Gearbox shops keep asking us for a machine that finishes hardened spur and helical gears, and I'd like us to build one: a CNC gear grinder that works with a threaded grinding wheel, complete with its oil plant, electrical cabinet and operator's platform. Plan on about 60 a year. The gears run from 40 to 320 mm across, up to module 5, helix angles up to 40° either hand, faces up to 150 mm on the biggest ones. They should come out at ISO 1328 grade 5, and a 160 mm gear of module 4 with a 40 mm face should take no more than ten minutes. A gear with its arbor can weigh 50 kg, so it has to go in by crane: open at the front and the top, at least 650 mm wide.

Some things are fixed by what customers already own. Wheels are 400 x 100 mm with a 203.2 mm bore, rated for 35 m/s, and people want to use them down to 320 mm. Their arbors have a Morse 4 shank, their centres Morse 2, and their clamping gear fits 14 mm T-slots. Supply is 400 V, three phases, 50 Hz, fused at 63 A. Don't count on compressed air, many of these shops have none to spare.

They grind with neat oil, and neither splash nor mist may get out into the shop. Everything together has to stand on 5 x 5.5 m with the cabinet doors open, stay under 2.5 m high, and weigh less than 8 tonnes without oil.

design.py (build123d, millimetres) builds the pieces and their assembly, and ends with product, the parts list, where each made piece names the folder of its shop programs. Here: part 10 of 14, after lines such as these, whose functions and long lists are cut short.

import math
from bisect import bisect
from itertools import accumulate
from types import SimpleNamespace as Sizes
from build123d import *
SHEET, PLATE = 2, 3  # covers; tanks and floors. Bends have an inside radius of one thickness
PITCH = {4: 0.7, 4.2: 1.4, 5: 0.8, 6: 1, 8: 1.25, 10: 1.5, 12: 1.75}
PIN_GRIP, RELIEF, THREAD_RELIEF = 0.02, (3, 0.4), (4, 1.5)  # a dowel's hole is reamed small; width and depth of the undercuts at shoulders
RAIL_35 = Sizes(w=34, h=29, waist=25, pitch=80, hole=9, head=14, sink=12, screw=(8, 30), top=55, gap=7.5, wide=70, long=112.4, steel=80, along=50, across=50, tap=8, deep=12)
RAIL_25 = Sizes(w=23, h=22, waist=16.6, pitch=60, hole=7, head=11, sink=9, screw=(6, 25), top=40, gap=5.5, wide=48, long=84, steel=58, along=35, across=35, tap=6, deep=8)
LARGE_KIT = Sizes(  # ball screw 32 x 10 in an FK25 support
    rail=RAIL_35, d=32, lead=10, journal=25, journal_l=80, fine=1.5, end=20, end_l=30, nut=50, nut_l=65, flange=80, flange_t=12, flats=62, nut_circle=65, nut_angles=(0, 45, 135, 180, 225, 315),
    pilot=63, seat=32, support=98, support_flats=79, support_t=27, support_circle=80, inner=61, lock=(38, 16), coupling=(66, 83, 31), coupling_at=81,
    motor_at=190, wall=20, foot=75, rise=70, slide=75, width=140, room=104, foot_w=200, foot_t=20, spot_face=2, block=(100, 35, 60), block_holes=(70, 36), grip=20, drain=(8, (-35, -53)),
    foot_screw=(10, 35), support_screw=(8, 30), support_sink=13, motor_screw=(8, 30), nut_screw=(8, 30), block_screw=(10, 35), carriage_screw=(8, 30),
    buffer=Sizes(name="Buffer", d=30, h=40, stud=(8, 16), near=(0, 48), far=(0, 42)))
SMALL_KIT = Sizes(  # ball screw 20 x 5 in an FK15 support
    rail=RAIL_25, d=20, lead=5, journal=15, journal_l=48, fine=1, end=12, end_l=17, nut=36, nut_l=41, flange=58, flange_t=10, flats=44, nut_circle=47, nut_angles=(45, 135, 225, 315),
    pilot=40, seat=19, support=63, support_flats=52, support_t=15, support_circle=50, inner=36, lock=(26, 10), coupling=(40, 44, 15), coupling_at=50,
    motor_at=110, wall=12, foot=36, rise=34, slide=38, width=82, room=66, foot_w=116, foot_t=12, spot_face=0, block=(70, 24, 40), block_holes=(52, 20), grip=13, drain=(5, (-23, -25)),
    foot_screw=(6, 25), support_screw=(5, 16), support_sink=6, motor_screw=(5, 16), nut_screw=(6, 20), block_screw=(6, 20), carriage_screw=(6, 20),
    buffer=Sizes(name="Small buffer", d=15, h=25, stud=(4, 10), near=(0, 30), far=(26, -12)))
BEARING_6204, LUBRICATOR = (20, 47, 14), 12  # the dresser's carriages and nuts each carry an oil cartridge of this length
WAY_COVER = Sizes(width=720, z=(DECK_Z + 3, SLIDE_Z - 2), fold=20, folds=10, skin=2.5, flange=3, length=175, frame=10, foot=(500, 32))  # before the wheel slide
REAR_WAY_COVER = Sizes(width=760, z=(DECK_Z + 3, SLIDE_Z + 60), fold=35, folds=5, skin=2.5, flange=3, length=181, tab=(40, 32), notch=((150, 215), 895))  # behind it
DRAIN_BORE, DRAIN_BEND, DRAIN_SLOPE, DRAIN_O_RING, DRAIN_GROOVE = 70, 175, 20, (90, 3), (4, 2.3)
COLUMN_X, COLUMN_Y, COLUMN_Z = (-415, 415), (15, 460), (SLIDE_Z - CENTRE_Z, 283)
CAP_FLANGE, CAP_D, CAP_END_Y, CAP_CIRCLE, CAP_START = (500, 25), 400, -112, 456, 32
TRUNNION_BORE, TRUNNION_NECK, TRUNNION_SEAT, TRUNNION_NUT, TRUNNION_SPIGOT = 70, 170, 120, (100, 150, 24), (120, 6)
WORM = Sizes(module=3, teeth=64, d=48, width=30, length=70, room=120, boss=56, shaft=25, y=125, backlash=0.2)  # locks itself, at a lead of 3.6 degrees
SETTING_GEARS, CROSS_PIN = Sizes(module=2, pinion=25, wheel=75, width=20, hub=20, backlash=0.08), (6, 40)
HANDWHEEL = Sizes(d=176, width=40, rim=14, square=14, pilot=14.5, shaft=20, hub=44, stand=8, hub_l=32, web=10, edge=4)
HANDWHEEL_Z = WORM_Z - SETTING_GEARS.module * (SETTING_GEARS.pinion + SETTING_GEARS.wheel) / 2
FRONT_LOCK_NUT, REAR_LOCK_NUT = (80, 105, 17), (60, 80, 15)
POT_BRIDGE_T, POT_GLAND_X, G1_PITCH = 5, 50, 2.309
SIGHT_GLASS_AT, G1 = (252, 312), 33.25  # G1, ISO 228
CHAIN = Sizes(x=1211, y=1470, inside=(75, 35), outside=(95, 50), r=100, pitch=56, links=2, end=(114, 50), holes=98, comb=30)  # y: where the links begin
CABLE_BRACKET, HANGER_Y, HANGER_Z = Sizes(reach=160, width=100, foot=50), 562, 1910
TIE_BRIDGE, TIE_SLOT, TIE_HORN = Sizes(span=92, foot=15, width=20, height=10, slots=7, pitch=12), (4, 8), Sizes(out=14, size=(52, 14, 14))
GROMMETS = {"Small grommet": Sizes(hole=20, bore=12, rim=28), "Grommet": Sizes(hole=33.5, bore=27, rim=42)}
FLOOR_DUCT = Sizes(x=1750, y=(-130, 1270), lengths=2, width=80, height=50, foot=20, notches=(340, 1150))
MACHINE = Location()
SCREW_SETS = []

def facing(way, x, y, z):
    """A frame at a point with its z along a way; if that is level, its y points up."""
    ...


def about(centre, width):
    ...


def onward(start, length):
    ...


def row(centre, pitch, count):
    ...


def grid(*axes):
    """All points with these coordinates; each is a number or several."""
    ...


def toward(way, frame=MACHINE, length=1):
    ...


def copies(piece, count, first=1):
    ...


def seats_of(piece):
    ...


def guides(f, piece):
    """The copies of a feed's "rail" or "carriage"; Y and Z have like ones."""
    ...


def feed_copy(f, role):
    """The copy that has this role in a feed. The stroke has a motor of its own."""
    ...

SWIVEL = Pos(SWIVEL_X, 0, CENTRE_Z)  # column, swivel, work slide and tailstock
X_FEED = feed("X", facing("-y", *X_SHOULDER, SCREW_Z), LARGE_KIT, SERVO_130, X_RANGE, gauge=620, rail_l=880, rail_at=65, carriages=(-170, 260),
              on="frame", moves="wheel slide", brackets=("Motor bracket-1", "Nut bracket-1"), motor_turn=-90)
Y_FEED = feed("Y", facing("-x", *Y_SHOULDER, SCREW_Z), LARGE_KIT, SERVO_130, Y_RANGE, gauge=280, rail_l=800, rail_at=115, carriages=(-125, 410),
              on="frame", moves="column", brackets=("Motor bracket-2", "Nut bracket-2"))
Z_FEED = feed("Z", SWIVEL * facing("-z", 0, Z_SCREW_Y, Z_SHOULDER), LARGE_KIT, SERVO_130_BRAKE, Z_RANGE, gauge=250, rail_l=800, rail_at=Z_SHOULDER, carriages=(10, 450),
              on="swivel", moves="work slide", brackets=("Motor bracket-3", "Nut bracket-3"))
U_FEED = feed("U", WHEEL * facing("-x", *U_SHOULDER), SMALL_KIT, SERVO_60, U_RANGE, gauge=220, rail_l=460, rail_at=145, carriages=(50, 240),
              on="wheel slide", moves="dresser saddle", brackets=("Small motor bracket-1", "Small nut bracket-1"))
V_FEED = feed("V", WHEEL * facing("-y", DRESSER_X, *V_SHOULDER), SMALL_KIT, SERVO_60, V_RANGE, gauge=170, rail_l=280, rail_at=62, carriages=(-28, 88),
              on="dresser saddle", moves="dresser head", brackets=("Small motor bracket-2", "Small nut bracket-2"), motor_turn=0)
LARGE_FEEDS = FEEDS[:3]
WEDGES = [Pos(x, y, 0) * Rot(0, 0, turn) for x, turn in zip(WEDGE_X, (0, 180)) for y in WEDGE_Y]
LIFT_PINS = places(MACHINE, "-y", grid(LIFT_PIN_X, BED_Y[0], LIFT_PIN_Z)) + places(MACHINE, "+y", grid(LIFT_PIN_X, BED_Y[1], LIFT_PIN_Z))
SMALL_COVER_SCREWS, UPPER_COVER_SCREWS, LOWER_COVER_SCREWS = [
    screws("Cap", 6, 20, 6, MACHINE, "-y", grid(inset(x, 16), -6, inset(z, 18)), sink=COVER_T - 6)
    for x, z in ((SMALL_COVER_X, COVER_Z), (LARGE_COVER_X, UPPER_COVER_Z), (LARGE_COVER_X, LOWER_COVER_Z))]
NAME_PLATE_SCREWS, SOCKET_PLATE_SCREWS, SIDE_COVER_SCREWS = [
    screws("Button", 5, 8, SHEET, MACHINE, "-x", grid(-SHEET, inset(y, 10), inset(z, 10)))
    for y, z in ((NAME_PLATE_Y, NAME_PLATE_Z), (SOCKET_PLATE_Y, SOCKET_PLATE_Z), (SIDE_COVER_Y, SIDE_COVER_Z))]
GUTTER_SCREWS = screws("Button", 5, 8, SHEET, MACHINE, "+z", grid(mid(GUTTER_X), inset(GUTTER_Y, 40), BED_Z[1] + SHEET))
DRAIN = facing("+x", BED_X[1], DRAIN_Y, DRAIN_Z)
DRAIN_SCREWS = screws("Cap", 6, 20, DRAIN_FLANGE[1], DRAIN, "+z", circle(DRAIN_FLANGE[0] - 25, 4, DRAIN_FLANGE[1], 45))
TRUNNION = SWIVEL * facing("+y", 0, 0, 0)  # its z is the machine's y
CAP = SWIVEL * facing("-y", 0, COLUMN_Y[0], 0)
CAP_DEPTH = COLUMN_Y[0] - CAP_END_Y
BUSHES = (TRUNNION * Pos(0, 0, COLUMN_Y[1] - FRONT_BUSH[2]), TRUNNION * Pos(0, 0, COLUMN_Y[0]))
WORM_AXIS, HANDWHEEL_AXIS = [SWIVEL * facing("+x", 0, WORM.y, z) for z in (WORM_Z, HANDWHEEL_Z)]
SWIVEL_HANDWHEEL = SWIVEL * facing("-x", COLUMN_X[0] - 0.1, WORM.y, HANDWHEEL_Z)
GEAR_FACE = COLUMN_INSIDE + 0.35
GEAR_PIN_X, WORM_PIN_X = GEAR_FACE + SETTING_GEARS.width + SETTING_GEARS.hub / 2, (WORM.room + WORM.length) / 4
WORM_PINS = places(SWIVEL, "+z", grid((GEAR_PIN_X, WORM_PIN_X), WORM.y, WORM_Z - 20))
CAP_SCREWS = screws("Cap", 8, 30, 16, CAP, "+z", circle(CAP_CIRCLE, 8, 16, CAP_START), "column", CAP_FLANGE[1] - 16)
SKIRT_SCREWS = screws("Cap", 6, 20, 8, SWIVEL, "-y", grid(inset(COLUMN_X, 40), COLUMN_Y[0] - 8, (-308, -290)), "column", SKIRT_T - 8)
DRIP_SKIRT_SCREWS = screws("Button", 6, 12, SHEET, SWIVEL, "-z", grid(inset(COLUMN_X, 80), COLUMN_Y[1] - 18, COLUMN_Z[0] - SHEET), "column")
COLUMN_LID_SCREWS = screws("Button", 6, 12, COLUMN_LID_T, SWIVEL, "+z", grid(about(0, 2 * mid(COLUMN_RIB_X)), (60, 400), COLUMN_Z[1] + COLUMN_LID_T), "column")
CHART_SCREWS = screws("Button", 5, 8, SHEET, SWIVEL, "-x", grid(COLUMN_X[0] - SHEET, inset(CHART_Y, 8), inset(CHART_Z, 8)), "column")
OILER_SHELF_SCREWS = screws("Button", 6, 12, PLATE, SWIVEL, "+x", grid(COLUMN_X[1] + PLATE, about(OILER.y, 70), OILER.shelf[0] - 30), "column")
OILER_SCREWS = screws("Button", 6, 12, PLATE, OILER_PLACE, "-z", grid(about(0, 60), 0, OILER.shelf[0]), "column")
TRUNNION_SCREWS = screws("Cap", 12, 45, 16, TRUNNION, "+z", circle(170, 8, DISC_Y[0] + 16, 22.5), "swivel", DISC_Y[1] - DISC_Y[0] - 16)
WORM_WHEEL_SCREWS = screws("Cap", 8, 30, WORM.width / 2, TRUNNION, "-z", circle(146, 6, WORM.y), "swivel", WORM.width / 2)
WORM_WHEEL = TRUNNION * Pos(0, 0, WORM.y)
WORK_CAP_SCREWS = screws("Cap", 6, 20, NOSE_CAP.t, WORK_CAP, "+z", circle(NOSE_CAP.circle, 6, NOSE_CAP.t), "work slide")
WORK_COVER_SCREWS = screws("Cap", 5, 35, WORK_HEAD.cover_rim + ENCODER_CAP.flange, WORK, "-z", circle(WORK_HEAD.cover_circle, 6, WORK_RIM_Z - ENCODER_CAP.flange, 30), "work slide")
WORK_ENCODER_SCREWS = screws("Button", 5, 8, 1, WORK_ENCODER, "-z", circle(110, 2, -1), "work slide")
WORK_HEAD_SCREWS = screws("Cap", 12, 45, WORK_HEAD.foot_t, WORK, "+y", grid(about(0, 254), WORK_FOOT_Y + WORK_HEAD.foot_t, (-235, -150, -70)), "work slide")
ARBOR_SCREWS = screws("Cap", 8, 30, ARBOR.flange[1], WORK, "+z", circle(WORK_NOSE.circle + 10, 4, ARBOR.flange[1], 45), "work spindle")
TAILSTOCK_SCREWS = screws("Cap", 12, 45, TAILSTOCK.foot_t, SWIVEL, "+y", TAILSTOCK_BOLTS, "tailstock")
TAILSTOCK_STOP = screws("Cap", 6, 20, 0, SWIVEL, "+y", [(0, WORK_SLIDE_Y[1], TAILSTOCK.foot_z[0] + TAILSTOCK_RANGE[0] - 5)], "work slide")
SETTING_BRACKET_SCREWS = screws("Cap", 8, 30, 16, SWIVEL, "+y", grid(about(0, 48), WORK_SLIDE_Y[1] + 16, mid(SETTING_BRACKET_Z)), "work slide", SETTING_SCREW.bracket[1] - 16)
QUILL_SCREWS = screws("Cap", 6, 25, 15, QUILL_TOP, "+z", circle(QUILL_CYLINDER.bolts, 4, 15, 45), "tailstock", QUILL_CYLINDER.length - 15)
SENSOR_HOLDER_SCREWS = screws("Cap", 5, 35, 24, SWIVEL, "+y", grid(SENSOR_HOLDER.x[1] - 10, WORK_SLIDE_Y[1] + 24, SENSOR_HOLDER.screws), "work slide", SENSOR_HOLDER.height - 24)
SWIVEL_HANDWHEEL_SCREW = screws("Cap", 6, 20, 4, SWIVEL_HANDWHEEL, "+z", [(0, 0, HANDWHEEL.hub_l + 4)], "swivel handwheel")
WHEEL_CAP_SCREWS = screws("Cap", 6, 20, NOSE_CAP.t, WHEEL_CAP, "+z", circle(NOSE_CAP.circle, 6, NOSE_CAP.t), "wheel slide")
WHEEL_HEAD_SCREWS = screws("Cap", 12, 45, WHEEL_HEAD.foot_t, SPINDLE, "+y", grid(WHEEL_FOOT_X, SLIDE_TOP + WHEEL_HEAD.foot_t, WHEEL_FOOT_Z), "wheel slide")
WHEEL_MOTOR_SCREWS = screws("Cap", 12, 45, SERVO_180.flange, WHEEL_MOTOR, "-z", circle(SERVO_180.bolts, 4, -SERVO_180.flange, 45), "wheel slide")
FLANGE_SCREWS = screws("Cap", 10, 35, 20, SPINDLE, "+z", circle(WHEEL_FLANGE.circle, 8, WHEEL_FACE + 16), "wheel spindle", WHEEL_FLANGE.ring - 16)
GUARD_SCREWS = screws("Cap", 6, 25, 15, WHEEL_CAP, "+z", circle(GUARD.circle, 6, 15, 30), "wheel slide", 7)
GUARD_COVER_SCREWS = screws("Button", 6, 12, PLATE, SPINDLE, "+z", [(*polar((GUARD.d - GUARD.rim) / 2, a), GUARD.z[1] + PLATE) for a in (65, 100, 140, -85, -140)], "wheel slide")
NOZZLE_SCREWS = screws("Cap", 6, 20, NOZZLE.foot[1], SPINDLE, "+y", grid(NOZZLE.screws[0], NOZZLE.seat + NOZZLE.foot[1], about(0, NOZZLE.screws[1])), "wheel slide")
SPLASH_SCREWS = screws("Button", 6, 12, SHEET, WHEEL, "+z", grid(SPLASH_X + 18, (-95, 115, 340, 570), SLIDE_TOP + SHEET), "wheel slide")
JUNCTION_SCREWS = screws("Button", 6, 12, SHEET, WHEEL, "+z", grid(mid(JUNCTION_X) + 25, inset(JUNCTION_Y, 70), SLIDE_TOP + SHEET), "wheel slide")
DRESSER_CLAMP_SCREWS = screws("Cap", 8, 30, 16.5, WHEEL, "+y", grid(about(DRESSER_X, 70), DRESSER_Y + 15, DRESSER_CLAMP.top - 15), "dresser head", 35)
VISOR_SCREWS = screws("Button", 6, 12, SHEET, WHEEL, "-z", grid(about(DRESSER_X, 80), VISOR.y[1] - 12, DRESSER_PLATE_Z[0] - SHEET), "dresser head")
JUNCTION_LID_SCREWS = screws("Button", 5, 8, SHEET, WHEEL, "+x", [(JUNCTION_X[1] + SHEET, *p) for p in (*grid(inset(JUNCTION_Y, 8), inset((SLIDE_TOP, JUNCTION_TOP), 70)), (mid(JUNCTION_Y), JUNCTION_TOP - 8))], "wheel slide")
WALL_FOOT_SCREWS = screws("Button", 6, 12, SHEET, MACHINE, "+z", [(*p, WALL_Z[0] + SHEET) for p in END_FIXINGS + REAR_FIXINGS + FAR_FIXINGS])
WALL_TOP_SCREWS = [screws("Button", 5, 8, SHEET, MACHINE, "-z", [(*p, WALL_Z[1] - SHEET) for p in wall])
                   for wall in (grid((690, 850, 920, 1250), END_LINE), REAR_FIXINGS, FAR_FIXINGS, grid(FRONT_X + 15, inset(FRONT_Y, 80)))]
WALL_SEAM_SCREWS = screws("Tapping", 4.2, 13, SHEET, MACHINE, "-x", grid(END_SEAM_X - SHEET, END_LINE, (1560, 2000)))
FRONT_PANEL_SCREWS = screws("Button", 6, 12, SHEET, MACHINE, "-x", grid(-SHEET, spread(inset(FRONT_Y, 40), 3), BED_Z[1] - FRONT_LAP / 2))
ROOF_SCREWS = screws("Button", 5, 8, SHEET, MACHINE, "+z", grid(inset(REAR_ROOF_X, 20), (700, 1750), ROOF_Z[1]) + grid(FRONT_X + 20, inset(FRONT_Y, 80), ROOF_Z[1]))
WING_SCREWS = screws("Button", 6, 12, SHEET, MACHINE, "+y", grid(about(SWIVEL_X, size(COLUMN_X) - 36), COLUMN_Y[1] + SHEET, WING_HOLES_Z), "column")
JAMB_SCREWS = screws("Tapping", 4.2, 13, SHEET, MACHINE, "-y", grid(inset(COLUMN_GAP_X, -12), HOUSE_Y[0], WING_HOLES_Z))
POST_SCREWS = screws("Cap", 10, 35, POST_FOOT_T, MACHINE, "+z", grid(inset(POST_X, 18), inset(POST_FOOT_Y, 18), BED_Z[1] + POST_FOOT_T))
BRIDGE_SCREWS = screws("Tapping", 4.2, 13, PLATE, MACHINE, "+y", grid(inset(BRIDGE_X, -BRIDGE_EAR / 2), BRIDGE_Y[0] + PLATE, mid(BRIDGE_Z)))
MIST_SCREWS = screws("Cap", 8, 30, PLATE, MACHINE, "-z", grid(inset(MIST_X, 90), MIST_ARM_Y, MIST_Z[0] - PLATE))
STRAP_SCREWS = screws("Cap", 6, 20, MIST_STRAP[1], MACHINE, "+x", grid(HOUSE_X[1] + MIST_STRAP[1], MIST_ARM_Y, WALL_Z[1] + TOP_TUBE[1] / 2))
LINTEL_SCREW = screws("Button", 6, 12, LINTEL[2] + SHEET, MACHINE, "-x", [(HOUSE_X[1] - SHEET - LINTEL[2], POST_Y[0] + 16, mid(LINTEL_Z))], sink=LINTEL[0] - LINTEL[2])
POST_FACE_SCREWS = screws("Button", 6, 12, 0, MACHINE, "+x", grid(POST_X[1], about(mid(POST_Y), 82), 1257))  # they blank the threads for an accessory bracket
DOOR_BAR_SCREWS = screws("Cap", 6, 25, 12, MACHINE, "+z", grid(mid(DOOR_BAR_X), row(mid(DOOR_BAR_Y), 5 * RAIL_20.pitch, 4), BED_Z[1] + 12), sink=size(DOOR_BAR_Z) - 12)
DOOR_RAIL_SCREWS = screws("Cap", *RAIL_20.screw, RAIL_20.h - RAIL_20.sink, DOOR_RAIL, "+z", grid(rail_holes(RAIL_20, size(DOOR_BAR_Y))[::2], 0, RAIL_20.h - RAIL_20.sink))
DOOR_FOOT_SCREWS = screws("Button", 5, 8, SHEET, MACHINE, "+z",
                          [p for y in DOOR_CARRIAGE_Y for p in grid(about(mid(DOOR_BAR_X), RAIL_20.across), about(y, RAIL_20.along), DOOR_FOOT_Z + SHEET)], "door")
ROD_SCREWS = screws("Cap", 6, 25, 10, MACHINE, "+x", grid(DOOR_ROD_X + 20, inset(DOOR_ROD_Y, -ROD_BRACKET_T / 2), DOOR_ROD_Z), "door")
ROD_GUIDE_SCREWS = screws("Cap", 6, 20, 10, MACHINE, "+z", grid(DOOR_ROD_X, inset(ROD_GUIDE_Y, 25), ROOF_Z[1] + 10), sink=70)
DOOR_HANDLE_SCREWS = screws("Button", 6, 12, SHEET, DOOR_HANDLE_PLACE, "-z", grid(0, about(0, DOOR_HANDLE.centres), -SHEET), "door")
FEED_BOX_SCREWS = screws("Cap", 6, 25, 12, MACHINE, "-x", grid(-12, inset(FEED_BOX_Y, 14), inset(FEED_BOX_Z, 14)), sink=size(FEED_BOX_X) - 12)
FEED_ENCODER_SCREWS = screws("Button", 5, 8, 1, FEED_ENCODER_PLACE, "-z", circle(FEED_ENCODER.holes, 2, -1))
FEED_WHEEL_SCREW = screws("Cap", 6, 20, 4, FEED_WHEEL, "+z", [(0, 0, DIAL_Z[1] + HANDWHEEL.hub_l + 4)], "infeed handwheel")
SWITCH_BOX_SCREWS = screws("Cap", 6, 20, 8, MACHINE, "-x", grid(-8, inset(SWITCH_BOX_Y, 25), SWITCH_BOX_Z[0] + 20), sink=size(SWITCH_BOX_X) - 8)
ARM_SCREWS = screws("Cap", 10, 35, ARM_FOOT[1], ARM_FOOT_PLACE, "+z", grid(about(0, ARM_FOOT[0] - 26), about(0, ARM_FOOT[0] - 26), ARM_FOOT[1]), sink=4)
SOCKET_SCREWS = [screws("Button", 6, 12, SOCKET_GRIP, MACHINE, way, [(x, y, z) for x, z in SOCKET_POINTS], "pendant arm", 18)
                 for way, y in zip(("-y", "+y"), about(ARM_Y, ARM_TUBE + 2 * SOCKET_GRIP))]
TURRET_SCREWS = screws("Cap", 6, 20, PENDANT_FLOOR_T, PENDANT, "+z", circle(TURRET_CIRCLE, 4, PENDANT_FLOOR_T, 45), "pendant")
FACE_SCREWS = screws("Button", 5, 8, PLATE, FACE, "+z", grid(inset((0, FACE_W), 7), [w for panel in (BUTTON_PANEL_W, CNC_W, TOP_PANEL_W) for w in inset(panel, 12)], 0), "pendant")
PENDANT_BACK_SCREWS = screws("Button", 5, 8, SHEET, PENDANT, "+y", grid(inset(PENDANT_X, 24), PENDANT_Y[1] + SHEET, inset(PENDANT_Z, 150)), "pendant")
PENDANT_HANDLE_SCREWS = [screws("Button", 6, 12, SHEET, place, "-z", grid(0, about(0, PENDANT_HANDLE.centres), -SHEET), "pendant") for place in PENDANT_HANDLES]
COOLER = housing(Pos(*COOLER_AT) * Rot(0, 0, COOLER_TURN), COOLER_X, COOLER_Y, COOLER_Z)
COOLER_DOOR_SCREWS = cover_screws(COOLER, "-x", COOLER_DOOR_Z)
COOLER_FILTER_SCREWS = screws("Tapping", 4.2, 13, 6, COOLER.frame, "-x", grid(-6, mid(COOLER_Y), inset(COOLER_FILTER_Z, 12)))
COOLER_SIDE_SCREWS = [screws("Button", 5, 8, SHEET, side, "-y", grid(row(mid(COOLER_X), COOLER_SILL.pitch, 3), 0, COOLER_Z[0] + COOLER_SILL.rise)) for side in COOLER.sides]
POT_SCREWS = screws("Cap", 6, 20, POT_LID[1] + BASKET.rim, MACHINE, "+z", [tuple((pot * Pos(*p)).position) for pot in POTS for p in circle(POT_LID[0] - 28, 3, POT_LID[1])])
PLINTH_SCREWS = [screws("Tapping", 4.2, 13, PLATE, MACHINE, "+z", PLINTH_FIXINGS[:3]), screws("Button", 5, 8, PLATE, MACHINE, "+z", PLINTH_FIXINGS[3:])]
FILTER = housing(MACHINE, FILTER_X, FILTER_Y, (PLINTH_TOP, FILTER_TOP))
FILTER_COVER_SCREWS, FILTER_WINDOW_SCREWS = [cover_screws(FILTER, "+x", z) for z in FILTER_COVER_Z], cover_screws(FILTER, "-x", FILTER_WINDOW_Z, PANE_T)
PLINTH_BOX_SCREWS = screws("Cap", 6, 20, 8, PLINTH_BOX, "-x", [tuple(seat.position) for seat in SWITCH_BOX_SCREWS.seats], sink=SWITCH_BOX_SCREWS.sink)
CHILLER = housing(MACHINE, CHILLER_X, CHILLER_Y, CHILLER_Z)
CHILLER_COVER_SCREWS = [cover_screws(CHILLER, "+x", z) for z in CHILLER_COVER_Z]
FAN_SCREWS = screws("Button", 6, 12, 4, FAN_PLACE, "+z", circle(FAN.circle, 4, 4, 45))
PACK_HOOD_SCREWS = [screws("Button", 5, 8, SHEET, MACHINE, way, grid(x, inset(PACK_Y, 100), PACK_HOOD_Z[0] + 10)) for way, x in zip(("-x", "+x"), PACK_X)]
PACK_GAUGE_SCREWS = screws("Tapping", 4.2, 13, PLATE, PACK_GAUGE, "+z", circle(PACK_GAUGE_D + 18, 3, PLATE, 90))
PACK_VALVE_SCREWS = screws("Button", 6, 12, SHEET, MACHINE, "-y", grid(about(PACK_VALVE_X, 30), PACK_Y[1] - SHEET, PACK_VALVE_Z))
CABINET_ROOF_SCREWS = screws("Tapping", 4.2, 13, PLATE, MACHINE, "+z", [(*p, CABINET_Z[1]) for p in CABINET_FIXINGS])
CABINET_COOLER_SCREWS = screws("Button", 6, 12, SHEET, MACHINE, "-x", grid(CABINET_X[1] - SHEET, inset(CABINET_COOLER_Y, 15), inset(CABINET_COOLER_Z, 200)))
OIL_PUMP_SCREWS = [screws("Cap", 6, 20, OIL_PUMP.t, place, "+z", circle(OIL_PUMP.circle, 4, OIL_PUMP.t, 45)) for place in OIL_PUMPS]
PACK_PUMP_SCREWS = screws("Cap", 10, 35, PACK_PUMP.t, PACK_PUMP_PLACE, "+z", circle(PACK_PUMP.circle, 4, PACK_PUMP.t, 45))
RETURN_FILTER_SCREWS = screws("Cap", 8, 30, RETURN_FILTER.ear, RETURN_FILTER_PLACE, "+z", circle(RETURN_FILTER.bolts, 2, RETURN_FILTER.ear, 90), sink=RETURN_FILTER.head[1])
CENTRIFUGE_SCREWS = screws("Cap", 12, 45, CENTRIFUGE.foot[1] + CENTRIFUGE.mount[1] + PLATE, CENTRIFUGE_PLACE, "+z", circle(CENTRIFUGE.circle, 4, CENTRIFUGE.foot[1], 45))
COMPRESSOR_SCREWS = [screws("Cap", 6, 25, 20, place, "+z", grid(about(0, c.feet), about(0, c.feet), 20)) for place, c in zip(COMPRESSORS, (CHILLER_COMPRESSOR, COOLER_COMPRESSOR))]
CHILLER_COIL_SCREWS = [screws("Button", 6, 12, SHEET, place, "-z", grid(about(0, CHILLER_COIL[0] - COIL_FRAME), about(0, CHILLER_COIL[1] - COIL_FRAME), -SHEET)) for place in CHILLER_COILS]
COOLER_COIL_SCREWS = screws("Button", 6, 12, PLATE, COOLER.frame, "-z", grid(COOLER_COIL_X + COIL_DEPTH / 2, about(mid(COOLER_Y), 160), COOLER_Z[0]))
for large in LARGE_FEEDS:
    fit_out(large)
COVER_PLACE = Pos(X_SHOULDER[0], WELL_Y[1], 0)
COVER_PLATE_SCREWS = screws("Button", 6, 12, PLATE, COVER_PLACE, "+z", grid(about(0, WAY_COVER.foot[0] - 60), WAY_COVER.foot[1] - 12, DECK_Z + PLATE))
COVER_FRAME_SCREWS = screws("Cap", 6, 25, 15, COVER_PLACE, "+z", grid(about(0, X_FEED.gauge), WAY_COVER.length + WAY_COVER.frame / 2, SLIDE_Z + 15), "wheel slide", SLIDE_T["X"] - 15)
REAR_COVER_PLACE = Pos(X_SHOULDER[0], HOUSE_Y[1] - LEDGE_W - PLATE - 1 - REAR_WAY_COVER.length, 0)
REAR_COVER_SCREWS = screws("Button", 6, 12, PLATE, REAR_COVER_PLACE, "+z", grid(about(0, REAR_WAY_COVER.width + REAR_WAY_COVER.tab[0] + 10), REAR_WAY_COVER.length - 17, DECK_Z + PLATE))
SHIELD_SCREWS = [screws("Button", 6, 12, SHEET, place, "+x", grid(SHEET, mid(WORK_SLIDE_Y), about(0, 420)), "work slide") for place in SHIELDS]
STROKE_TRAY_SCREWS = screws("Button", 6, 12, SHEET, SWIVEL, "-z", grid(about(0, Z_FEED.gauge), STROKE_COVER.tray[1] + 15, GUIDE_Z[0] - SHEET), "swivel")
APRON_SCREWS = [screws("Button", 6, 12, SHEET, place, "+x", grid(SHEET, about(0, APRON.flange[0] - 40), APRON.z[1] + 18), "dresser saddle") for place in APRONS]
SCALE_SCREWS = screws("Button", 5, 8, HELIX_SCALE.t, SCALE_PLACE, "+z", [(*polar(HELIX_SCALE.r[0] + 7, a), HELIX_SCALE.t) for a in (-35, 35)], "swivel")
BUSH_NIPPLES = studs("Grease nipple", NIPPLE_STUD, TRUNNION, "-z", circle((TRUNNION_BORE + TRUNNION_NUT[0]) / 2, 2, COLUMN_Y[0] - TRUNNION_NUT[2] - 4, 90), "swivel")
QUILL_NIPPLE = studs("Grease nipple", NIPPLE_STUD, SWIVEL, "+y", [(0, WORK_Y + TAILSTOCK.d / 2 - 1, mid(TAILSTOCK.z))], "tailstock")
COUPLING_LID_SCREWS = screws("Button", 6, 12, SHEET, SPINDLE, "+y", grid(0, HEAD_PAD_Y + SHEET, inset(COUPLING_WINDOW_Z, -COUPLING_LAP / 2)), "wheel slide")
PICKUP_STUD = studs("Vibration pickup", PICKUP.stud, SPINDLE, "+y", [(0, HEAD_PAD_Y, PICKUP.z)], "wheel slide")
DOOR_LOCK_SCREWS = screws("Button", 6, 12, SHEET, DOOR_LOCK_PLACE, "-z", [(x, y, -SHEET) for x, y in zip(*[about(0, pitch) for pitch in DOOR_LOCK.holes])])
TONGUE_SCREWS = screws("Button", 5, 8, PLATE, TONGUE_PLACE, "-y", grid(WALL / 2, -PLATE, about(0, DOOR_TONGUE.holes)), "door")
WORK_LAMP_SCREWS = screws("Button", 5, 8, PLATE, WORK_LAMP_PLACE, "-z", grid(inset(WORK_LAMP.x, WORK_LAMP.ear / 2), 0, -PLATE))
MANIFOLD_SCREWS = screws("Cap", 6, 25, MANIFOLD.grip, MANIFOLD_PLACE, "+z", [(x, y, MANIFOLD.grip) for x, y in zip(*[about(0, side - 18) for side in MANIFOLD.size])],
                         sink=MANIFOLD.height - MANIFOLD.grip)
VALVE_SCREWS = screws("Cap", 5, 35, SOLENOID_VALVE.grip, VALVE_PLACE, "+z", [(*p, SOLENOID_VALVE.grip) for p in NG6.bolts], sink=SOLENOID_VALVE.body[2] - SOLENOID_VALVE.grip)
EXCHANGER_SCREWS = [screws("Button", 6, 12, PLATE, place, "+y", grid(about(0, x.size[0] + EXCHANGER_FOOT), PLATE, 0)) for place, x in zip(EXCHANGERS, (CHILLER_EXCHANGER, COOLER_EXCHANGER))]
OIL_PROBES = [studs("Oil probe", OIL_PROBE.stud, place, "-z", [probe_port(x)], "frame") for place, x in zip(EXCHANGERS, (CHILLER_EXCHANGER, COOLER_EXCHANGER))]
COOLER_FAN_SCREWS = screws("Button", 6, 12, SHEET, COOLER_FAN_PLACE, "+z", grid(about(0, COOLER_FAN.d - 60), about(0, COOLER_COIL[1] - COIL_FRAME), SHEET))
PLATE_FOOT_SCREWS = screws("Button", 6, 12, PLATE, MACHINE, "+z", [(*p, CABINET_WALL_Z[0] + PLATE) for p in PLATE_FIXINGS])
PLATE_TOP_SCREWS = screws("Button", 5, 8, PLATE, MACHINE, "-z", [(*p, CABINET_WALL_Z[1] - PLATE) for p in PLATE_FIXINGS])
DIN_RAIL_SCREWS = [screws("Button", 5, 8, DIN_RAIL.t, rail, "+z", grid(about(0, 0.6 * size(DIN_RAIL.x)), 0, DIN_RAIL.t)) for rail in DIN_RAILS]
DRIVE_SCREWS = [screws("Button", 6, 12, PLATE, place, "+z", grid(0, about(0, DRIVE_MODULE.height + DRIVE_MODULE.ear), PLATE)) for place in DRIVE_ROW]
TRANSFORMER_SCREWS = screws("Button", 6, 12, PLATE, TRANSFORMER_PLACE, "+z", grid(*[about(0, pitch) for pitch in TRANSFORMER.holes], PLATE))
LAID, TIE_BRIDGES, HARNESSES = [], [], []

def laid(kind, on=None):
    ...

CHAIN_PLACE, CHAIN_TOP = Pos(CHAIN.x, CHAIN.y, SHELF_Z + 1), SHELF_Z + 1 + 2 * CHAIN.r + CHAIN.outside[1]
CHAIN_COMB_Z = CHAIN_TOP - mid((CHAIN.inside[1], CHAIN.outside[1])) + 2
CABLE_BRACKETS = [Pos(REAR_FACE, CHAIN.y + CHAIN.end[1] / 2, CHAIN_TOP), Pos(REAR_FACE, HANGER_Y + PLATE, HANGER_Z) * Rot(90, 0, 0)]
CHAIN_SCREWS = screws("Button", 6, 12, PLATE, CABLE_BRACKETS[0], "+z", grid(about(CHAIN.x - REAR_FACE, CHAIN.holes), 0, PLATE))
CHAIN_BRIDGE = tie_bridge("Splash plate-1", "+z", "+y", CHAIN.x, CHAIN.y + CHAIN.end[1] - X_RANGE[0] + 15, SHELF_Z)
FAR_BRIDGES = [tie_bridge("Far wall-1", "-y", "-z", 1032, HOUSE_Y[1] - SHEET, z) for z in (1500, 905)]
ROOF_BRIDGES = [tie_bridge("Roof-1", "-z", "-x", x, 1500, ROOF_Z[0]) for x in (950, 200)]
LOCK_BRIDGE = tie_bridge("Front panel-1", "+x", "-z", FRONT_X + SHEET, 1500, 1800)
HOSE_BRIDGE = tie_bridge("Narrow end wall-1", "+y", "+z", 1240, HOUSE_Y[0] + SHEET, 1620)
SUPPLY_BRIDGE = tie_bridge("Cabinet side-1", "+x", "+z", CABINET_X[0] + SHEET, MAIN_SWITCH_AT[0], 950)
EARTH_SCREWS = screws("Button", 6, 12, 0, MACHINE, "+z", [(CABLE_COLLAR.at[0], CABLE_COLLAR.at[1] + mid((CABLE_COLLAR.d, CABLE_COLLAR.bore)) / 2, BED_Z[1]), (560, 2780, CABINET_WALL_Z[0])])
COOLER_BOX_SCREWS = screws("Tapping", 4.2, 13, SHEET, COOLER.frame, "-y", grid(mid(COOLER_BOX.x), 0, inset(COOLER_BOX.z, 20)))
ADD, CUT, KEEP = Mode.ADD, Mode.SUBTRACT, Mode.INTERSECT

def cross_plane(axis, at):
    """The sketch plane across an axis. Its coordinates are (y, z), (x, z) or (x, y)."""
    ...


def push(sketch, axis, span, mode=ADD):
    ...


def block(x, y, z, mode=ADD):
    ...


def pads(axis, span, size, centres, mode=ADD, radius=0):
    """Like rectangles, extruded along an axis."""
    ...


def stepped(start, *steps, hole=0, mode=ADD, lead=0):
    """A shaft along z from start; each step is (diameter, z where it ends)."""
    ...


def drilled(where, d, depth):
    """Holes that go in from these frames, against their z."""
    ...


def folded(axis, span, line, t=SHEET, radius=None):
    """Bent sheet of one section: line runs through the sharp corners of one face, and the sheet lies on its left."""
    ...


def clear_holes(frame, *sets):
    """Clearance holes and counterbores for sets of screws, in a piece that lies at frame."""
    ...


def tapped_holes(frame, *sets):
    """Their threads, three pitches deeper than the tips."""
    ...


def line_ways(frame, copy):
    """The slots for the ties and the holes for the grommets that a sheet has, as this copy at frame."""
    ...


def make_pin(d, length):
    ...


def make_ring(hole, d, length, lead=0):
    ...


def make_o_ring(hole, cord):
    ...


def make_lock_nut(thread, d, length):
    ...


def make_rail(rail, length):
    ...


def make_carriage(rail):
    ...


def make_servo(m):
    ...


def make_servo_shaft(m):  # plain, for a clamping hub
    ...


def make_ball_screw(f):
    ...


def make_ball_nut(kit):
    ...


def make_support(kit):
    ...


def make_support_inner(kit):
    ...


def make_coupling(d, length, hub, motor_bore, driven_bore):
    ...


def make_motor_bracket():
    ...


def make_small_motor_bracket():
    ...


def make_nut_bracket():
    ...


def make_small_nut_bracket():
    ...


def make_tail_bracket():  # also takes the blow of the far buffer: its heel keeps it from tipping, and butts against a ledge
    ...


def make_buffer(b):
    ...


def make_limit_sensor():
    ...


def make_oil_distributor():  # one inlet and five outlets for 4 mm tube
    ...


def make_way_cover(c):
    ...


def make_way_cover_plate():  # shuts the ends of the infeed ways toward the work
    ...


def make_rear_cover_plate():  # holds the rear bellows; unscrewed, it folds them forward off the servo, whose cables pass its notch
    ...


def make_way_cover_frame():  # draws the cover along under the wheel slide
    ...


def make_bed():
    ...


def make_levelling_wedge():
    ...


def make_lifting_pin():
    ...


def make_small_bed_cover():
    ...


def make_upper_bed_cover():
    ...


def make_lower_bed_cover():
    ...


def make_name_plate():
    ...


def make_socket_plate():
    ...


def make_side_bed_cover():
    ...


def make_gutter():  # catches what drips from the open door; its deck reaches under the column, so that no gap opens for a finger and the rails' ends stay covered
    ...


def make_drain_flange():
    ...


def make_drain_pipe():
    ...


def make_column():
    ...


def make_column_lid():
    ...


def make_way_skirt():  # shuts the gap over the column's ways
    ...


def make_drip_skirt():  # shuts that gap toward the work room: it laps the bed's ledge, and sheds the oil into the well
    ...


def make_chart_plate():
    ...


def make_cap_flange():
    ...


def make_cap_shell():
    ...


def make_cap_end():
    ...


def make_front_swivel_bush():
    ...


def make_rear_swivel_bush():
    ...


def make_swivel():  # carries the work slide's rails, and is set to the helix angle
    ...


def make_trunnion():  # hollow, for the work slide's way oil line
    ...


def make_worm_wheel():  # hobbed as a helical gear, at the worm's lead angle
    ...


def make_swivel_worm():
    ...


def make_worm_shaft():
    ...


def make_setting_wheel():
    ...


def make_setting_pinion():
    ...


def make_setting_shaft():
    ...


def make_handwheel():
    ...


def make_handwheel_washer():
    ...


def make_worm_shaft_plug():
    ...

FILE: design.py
# ======== What carries the lines ========
def chain_band(width, height, start, mode=ADD):
    """A band along the drag chain's middle line, from start on both runs."""
    bend, middle = -CHAIN.links * CHAIN.pitch, CHAIN.r + CHAIN.outside[1] / 2
    with BuildSketch(cross_plane("x", -width / 2)) as side:
        for radius, how in ((CHAIN.r + height / 2, ADD), (CHAIN.r - height / 2, CUT)):
            with Locations((bend, middle)):
                Circle(radius, mode=how)
                Rectangle(start - bend, 2 * radius, align=(Align.MIN, Align.CENTER), mode=how)
    push(side, "x", about(0, width), mode)


def make_drag_chain():  # its upper end is fixed; the lower one travels with the splash plate
    c = CHAIN
    bend, middle, top, bent = -c.links * c.pitch, c.r + c.outside[1] / 2, 2 * c.r + c.outside[1], round(math.pi * c.r / c.pitch)
    link = lambda k: Pos(0, bend, middle) * Rot(180 * min(max(k, 0), bent) / bent, 0, 0) * Pos(0, -(min(k, 0) + max(k - bent, 0)) * c.pitch, c.r)
    with BuildPart() as chain:
        chain_band(*c.outside, c.end[1])
        pads("y", (0, c.end[1]), (c.end[0], c.outside[1]), grid(0, about(middle, 2 * c.r)))  # end brackets
        chain_band(*c.inside, c.end[1], CUT)
        block(about(0, c.outside[0]), onward(c.end[1], c.comb), (top - c.outside[1], CHAIN_COMB_Z - CHAIN_TOP + top))  # comb for the ties
        pads("z", (middle, top), (4, c.comb), grid(row(0, 14, 6), c.end[1] + c.comb / 2 + 5), CUT)
        with Locations(*[link(k + 0.5) for k in range(-c.links, bent + c.links)]):  # between the cross bars
            Box(c.inside[0], c.pitch / 2, 1.2 * c.outside[1], mode=CUT)
        drilled([link(k) * facing(way, x, 0, 0) for k in range(1 - c.links, bent + c.links) for way, x in zip(("-x", "+x"), about(0, c.outside[0]))], 22, 1)  # the links' pins
        tapped_holes(CHAIN_PLACE, CHAIN_SCREWS)
    return chain.part


def make_cable_bracket():  # welded in the rear wall: one carries the drag chain, one the loops to the work side
    b = CABLE_BRACKET
    with BuildPart() as bracket:
        folded("y", about(0, b.width), [(-b.reach, 0), (0, 0), (0, b.foot)], PLATE)
        clear_holes(CABLE_BRACKETS[0], CHAIN_SCREWS)
        line_ways(CABLE_BRACKETS[1], "Cable bracket-2")
    return bracket.part


def make_tie_bridge():
    b = TIE_BRIDGE
    half = [(b.span / 2 - SHEET, b.height - SHEET), (b.span / 2 - SHEET, 0), (b.span / 2 + b.foot, 0)]
    with BuildPart() as strap:
        folded("y", about(0, b.width), [*[(-x, z) for x, z in half[::-1]], *half])
        pads("z", onward(b.height, -SHEET), TIE_SLOT, grid(row(0, b.pitch, b.slots), 0), CUT)
    return strap.part


def make_floor_duct():
    d = FLOOR_DUCT
    half = [(d.width / 2 - SHEET, d.height - SHEET), (d.width / 2 - SHEET, 0), (d.width / 2 + d.foot, 0)]
    with BuildPart() as duct:
        folded("y", d.y, [*[(-x, z) for x, z in half[::-1]], *half])
        pads("x", (0, d.width), (60, d.height), grid(d.notches, 0), CUT, 8)  # where the branches leave
    return duct.part


def make_grommet(g):
    with BuildPart() as ring:
        stepped(-4, (g.rim, -SHEET / 2), (g.hole, SHEET / 2), (g.hole + 1.5, 4), hole=g.bore, lead=0.6)
    return ring.part


# ======== Words of the product ========
IRON, DC01, S235, C45, ALUMINIUM = "cast iron GJL-300", "steel DC01", "mild steel S235", "steel C45", "aluminium 6061-T6"
NITRIDING, BRONZE, GALVANISED = "nitriding steel 31CrMoV9", "bronze CuSn12", "galvanised steel DX51D"
CREAM, SLATE, DARK, BLACK, GREY, ORANGE = "#ddd6c8 paint", "#56626b paint", "#454b50 paint", "#1d2022 paint", "#969b9c paint", "#e8701a paint"


def copied(piece, where):
    return [place * piece for place in where]


def made(folder, material, finish, **more):
    return {"folder": folder, "material": material, "finish": finish, **more}


def bought(name, material, finish, grams, **more):
    return {"bought": name, "material": material, "finish": finish, "grams": grams, **more}


def thread(male, d, pitch, span, at=(0, 0)):
    return {"male": male, "d": d, "pitch": pitch, "from": [*at[:2], span[0]], "to": [*at[:2], span[1]]}


def threads_for(frame, s):
    """The tapped holes that a bought piece at frame has for a set of screws."""
    ends = lambda seat: [tuple((frame.inverse() * seat * Pos(0, 0, -z)).position) for z in (s.grip, s.length + 3 * PITCH[s.d])]
    return [{"male": False, "d": s.d, "pitch": PITCH[s.d], "from": ends(seat)[0], "to": ends(seat)[1]} for seat in s.seats]


def lock_nut_threads(where):
    return [thread(True, nut[0], 2, (low, high - THREAD_RELIEF[0])) for nut, (low, high) in zip((FRONT_LOCK_NUT, REAR_LOCK_NUT), where)]


def stud_thread(stud):
    return [thread(True, stud[0], PITCH[stud[0]], (0, -stud[1]))]


def screws_on(body):
    return [name for s in SCREW_SETS if s.body == body for name in s.names]


def put(names, way="+z", travel=300, frame=MACHINE):
    return {"put": [names] if isinstance(names, str) else names, "from": toward(way, frame), "travel": travel}


def lead_in(names, frame, *moves):
    """A step with several straight moves, each (way, length), from the place outward."""
    return {"put": [names] if isinstance(names, str) else names, "path": [toward(way, frame, length) for way, length in moves]}


def tighten(*sets):
    return [put(s.names, "+z", s.length + s.sink + 5, s.seats[0]) for s in sets]


def tighten_under(frame, s):
    """Screws under an upright motor at frame come in from the side."""
    outward = lambda seat: Vector(*tuple(seat.position - frame.position)[:2]).normalized() * 40
    return [{"put": [name], "path": [(0, 0, s.length + 5), tuple(outward(seat))]} for name, seat in zip(s.names, s.seats)]


def group(name, first, *steps):
    return {"group": name, "steps": [{"put": [first] if isinstance(first, str) else first}, *steps]}


def joined(how, one, *others):
    return [[other, one, how] for other in others]


def joint(name, kind, on, moves, frame, way="+z", **more):
    return {"name": name, "type": kind, "on": on, "moves": moves, "at": tuple(frame.position), "axis": toward(way, frame), **more}


def stops(name, span, low, high=None):
    return [{"joint": name, "at": span[0], "between": low}, {"joint": name, "at": span[1], "between": high or low}]


def carriage_threads(rail):
    return [thread(False, rail.tap, PITCH[rail.tap], (rail.top, rail.top - rail.deep), p) for p in grid(about(0, rail.along), about(0, rail.across))]


def outfit(f, *pieces):
    """A large feed's copies of these pieces."""
    return [f"{piece}-{k + 1}" for k, large in enumerate(LARGE_FEEDS) if large is f for piece in pieces]


def feed_joins(f):
    n = f.name
    tail = joined("press", f"{n} ball screw-1", *outfit(f, "Tail bearing inner"))
    return [[feed_copy(f, "coupling"), f"{n} ball screw-1", "clamp"], [feed_copy(f, "coupling"), feed_copy(f, "motor shaft"), "clamp"], *tail]


def feed_joints(f):
    return [joint(f"{f.name} axis", "slide", f.on, f.moves, f.carriages[0], "-x", range=f.travel), joint(f"{f.name} screw", "hinge", f.on, f"{f.name} screw", f.frame)]


def feed_couple(f):
    return {"follows": f"{f.name} screw", "drive": f"{f.name} axis", "ratio": 360 / f.kit.lead, "between": [f"{f.name} ball screw-1", f"{f.name} ball nut-1"], "unit": True}


def feed_drive(f, speed, brake=False):
    thrust = lambda torque: int(torque * 2000 * math.pi * 0.9 / f.kit.lead)
    return {"joint": f"{f.name} axis", "by": [feed_copy(f, "motor"), feed_copy(f, "motor shaft")], "rated": thrust(f.motor.torque), "peak": thrust(f.motor.peak), "speed": speed, "brake": brake}

def feed_order(f, end="-z"):
    """The rails; the drive, which is built on the bench; the carriages, over one end of their rails."""
    n, at, (motor_bracket, nut_bracket) = f.name, f.frame, f.brackets
    fittings = [] if f.kit is SMALL_KIT else [
        put(outfit(f, "Overtravel sensor", "Oil distributor"), "+y", 100, at), *tighten(f.sensor_screws, f.distributor_screws),
        put(outfit(f, "Tail bearing inner", "Tail bearing outer"), "+z", 30, at), put(outfit(f, "Tail bracket"), "+z", 30, at)]
    feet = f.foot_screws.names + (f.tail_screws.names if fittings else [])
    return [
        put(guides(f, "rail"), "+y", 100, at), *tighten(f.rail_screws),
        group(f"{n} screw", [f"{n} ball screw-1", f"{n} ball nut-1"], put(nut_bracket, "+z", 450, at), put(f.nut_screws.names, "-z", 350, at), *tighten(*f.buffers)),
        group(f"{n} drive", motor_bracket, lead_in([feed_copy(f, "support"), feed_copy(f, "support rings")], at, ("-z", f.kit.seat + 5), ("+y", 150)),
              lead_in(f.support_screws.names, at, ("-z", f.kit.support_screw[1] + f.kit.support_sink + 3), ("+y", 150)), put(f"@{n} screw", "+z", 150, at),
              put(feed_copy(f, "lock nut"), "-z", 200, at), put(feed_copy(f, "coupling"), "-z", 200, at), put([feed_copy(f, "motor"), feed_copy(f, "motor shaft")], "-z", 100, at),
              put(f.motor_screws.names, "-z", 300, at), *fittings),
        put(f"@{n} drive", "+y", 250, at), put(feet, "+y", 200, at),
        *[lead_in(guides(f, "carriage")[k - 1::2], at, (end, run_off(f, k - 1, end)), ("+y", 200)) for k in ((2, 1) if end == "-z" else (1, 2))]]


def run_off(f, k, end):
    """How far a carriage runs until it has left its rail."""
    return (f.rails[0].inverse() * f.carriages[k]).position.X * (1 if end == "-z" else -1) + (f.rail_l + f.kit.rail.long) / 2 + LUBRICATOR * (f.kit is SMALL_KIT) + 1


WAY_OILER = "way lubrication pump, 2 L, 24 V 20 W, 15 bar, with pressure switch"
FRONT_BEARING, REAR_BEARING = "angular contact bearing 7016, 80 x 125 x 22, 15 deg, P4", "angular contact bearing 7012, 60 x 95 x 18, 15 deg, P4"
TORQUE_MOTOR = "frameless torque motor 180 x 120, bore 70, 50 N m, 300 rpm, 400 V"
ANGLE_ENCODER = "angle encoder 100, bore 42 with clamp ring, 18000 lines, 5 V, with cable"
BLOCK_CYLINDER = "hydraulic block cylinder, bore 32, rod 18, stroke 70, 30 bar"
WHEEL_SERVO = "AC servo motor 180 flange, 7.5 kW, 1500 rpm, with blower"
DRESSING_SPINDLE = "dressing motor spindle 72 mm, 0.75 kW, 6000 rpm, with encoder"


def frame_welds(cross, side, first=1):
    return [[a, b, "weld"] for a in copies(cross, 2, first) for b in copies(side, 2, first)]


ARM_COUPLING = "support arm swivel coupling for 80 mm tube, 300 degrees, with friction brake"
CNC = "CNC control with 8.4 inch screen and keyboard, 483 x 230, 24 V 60 W"
PUSH_BUTTON, BARREL_THREAD, RED = "push button head 22 mm, momentary, flush", [thread(True, 22, 1.5, (-1, -14))], "#d0262c plastic"
G1_THREAD = [thread(True, G1, G1_PITCH, (0, -14))]
CHILLER_FAN, WELD_HINGE = "axial fan 500 with guard, 400 V 450 W, 1350 rpm", "weld-on hinge 22 x 80 with a stop at 110 degrees"
CONDENSER_FAN, QUARTER_TURN = "axial fan 300 with shroud, 230 V 90 W, 1400 rpm", "quarter-turn cabinet lock 22, square key 8, grip 50, with friction brake"
STEM_CASTOR = "swivel castor 75 x 25, polyurethane, 100 high, stem M12 x 18, 100 kg"
CENTRIFUGE_CONTROL, CHILLER_CONTROL = "centrifuge controller 125 x 103 with motor starter, 400 V 5 W", "chiller controller 207 x 117 with thermostat, starters for compressor and fan, and contacts for flow and fault, 400 V 8 W"
COOLER_CONTROL = "oil cooler controller 330 x 85 with thermostat and relays for compressor and fan, 230 V 5 W"


def housing_walls(name):
    return [put(copies(f"{name} side", 2), "+z", 50), put([f"{name} front-1", f"{name} back-1"], "+z", 1200)]


def castors(first, frame):
    """The nuts go in through the skids' open ends and are welded there; the castors are screwed in from below."""
    nuts = copies("Nut M12", 4, first)
    return [*[lead_in(nuts[k::2], frame, ("+z", 2), (way, 100)) for k, way in enumerate(("-x", "+x"))], put(copies("Castor", 4, first), "-z", 50)]


def fittings(*sheets):
    """The steps that put the tie bridges and grommets of these sheets."""
    return [*[put(b.copy, "+z", 20, b.place) for b in TIE_BRIDGES if b.on in sheets],
            *[put(f"{piece}-{k}", "-z", 10, mark.place) for piece in GROMMETS for k, mark in enumerate(laid(piece), 1) if mark.on in sheets]]


def fittings_on(sheet):
    return [step["put"][0] for step in fittings(sheet)]


GRINDING_DEPTH, DRESSING_DEPTH, SHOWN_TURNS = -18, -9, 4


if __name__ == "__main__":
    assembly = Compound(children=[
        MACHINE * make_bed(),  # Bed-1
        *copied(make_levelling_wedge(), WEDGES),  # Levelling wedge
        *copied(make_lifting_pin(), LIFT_PINS),  # Lifting pin
        MACHINE * make_small_bed_cover(),  # Small bed cover-1
        MACHINE * make_upper_bed_cover(),  # Upper bed cover-1
        MACHINE * make_lower_bed_cover(),  # Lower bed cover-1
        MACHINE * make_name_plate(),  # Name plate-1
        MACHINE * make_socket_plate(),  # Service socket-1
        MACHINE * make_side_bed_cover(),  # Side bed cover-1
        MACHINE * make_gutter(),  # Gutter-1
        DRAIN * make_drain_flange(),  # Drain flange-1
        DRAIN * make_drain_pipe(),  # Drain pipe-1
        DRAIN * Pos(0, 0, DRAIN_GROOVE[1] / 2) * make_o_ring(*DRAIN_O_RING),  # Drain O-ring-1
        *copied(make_rail(RAIL_35, X_FEED.rail_l), X_FEED.rails),  # X rail
        *copied(make_carriage(RAIL_35), X_FEED.carriages),  # X carriage
        X_FEED.frame * make_motor_bracket(),  # Motor bracket-1
        X_FEED.nut * make_nut_bracket(),  # Nut bracket-1
        X_FEED.frame * make_ball_screw(X_FEED),  # X ball screw-1
        X_FEED.nut * make_ball_nut(LARGE_KIT),  # X ball nut-1
        X_FEED.frame * make_support(LARGE_KIT),  # Feed support-1
        X_FEED.frame * make_support_inner(LARGE_KIT),  # Feed support rings-1
        X_FEED.lock * make_lock_nut(LARGE_KIT.journal, *LARGE_KIT.lock),  # Feed lock nut-1
        X_FEED.coupling * make_coupling(*LARGE_KIT.coupling, X_FEED.motor.shaft, LARGE_KIT.end),  # Feed coupling-1
        X_FEED.motor_place * make_servo(X_FEED.motor),  # Feed motor-1
        X_FEED.motor_place * make_servo_shaft(X_FEED.motor),  # Feed motor shaft-1
        *copied(make_rail(RAIL_35, Y_FEED.rail_l), Y_FEED.rails + Z_FEED.rails),  # YZ rail
        *copied(make_carriage(RAIL_35), Y_FEED.carriages + Z_FEED.carriages),  # YZ carriage
        Y_FEED.frame * make_motor_bracket(),  # Motor bracket-2
        Y_FEED.nut * make_nut_bracket(),  # Nut bracket-2
        Y_FEED.frame * make_ball_screw(Y_FEED),  # Y ball screw-1
        Y_FEED.nut * make_ball_nut(LARGE_KIT),  # Y ball nut-1
        Y_FEED.frame * make_support(LARGE_KIT),  # Feed support-2
        Y_FEED.frame * make_support_inner(LARGE_KIT),  # Feed support rings-2
        Y_FEED.lock * make_lock_nut(LARGE_KIT.journal, *LARGE_KIT.lock),  # Feed lock nut-2
        Y_FEED.coupling * make_coupling(*LARGE_KIT.coupling, Y_FEED.motor.shaft, LARGE_KIT.end),  # Feed coupling-2
        Y_FEED.motor_place * make_servo(Y_FEED.motor),  # Feed motor-2
        Y_FEED.motor_place * make_servo_shaft(Y_FEED.motor),  # Feed motor shaft-2
        Z_FEED.frame * make_motor_bracket(),  # Motor bracket-3
        Z_FEED.nut * make_nut_bracket(),  # Nut bracket-3
        Z_FEED.frame * make_ball_screw(Z_FEED),  # Z ball screw-1
        Z_FEED.nut * make_ball_nut(LARGE_KIT),  # Z ball nut-1
        Z_FEED.frame * make_support(LARGE_KIT),  # Feed support-3
        Z_FEED.frame * make_support_inner(LARGE_KIT),  # Feed support rings-3
        Z_FEED.lock * make_lock_nut(LARGE_KIT.journal, *LARGE_KIT.lock),  # Feed lock nut-3
        Z_FEED.coupling * make_coupling(*LARGE_KIT.coupling, Z_FEED.motor.shaft, LARGE_KIT.end),  # Feed coupling-3
        Z_FEED.motor_place * make_servo(Z_FEED.motor),  # Z motor-1
        Z_FEED.motor_place * make_servo_shaft(Z_FEED.motor),  # Z motor shaft-1
        *copied(make_rail(RAIL_25, U_FEED.rail_l), U_FEED.rails),  # U rail
        *copied(make_carriage(RAIL_25), U_FEED.carriages),  # U carriage
        U_FEED.frame * make_small_motor_bracket(),  # Small motor bracket-1
        U_FEED.nut * make_small_nut_bracket(),  # Small nut bracket-1
        U_FEED.frame * make_ball_screw(U_FEED),  # U ball screw-1
        U_FEED.nut * make_ball_nut(SMALL_KIT),  # U ball nut-1
        U_FEED.frame * make_support(SMALL_KIT),  # Dresser feed support-1
        U_FEED.frame * make_support_inner(SMALL_KIT),  # Dresser feed support rings-1
        U_FEED.lock * make_lock_nut(SMALL_KIT.journal, *SMALL_KIT.lock),  # Dresser feed lock nut-1
        U_FEED.coupling * make_coupling(*SMALL_KIT.coupling, U_FEED.motor.shaft, SMALL_KIT.end),  # Dresser feed coupling-1
        U_FEED.motor_place * make_servo(U_FEED.motor),  # Dresser feed motor-1
        U_FEED.motor_place * make_servo_shaft(U_FEED.motor),  # Dresser feed motor shaft-1
        *copied(make_rail(RAIL_25, V_FEED.rail_l), V_FEED.rails),  # V rail
        *copied(make_carriage(RAIL_25), V_FEED.carriages),  # V carriage
        V_FEED.frame * make_small_motor_bracket(),  # Small motor bracket-2
        V_FEED.nut * make_small_nut_bracket(),  # Small nut bracket-2
        V_FEED.frame * make_ball_screw(V_FEED),  # V ball screw-1
        V_FEED.nut * make_ball_nut(SMALL_KIT),  # V ball nut-1
        V_FEED.frame * make_support(SMALL_KIT),  # Dresser feed support-2
        V_FEED.frame * make_support_inner(SMALL_KIT),  # Dresser feed support rings-2
        V_FEED.lock * make_lock_nut(SMALL_KIT.journal, *SMALL_KIT.lock),  # Dresser feed lock nut-2
        V_FEED.coupling * make_coupling(*SMALL_KIT.coupling, V_FEED.motor.shaft, SMALL_KIT.end),  # Dresser feed coupling-2
        V_FEED.motor_place * make_servo(V_FEED.motor),  # Dresser feed motor-2
        V_FEED.motor_place * make_servo_shaft(V_FEED.motor),  # Dresser feed motor shaft-2
        *copied(make_tail_bracket(), [f.tail for f in LARGE_FEEDS]),  # Tail bracket
        *copied(make_ring(BEARING_6204[0], 28.6, BEARING_6204[2]), [f.tail_bearing for f in LARGE_FEEDS]),  # Tail bearing inner
        *copied(make_ring(29.2, *BEARING_6204[1:], 0.3), [f.tail_bearing for f in LARGE_FEEDS]),  # Tail bearing outer
        *copied(make_buffer(LARGE_KIT.buffer), seats_of("Buffer")),  # Buffer
        *copied(make_buffer(SMALL_KIT.buffer), seats_of("Small buffer")),  # Small buffer
        *copied(make_limit_sensor(), [f.sensor for f in LARGE_FEEDS]),  # Overtravel sensor
        *copied(make_oil_distributor(), [f.nut for f in LARGE_FEEDS]),  # Oil distributor
        COVER_PLACE * make_way_cover(WAY_COVER),  # Way cover-1
        COVER_PLACE * make_way_cover_plate(),  # Way cover plate-1
        COVER_PLACE * make_way_cover_frame(),  # Way cover frame-1
        REAR_COVER_PLACE * make_way_cover(REAR_WAY_COVER),  # Rear way cover-1
        REAR_COVER_PLACE * make_rear_cover_plate(),  # Rear cover plate-1
        SWIVEL * make_column(),  # Column-1
        SWIVEL * make_column_lid(),  # Column lid-1
        SWIVEL * make_way_skirt(),  # Way skirt-1
        SWIVEL * make_drip_skirt(),  # Drip skirt-1
        SWIVEL * make_chart_plate(),  # Chart plate-1
        CAP * make_cap_flange(),  # Cap flange-1
        CAP * Pos(0, 0, CAP_FLANGE[1]) * make_cap_shell(),  # Cap shell-1
        CAP * Pos(0, 0, CAP_DEPTH - SHEET) * make_cap_end(),  # Cap end-1
        BUSHES[0] * make_front_swivel_bush(),  # Front swivel bush-1
        BUSHES[1] * make_rear_swivel_bush(),  # Rear swivel bush-1
        SWIVEL * make_swivel(),  # Swivel-1
        TRUNNION * make_trunnion(),  # Trunnion-1
        CAP * Pos(0, 0, 0.1) * make_lock_nut(*TRUNNION_NUT),  # Trunnion nut-1
        WORM_WHEEL * make_worm_wheel(),  # Worm wheel-1
        WORM_AXIS * Rot(0, 0, -90) * make_swivel_worm(),  # Swivel worm-1
        WORM_AXIS * make_worm_shaft(),  # Worm shaft-1
        WORM_AXIS * Pos(0, 0, GEAR_FACE) * make_setting_wheel(),  # Setting wheel-1
        HANDWHEEL_AXIS * Pos(0, 0, GEAR_FACE) * make_setting_pinion(),  # Setting pinion-1
        *copied(make_pin(*CROSS_PIN), WORM_PINS),  # Cross pin
        SWIVEL * Pos(GEAR_PIN_X, WORM.y, HANDWHEEL_Z - 20) * make_pin(*CROSS_PIN),  # Cross pin-3
        SWIVEL_HANDWHEEL * make_setting_shaft(),  # Setting shaft-1
        SWIVEL_HANDWHEEL * make_handwheel(),  # Handwheel-1
        SWIVEL_HANDWHEEL * Pos(0, 0, HANDWHEEL.hub_l) * make_handwheel_washer(),  # Handwheel washer-1
        WORM_AXIS * Pos(0, 0, COLUMN_X[0]) * make_worm_shaft_plug(),  # Worm shaft plug-1
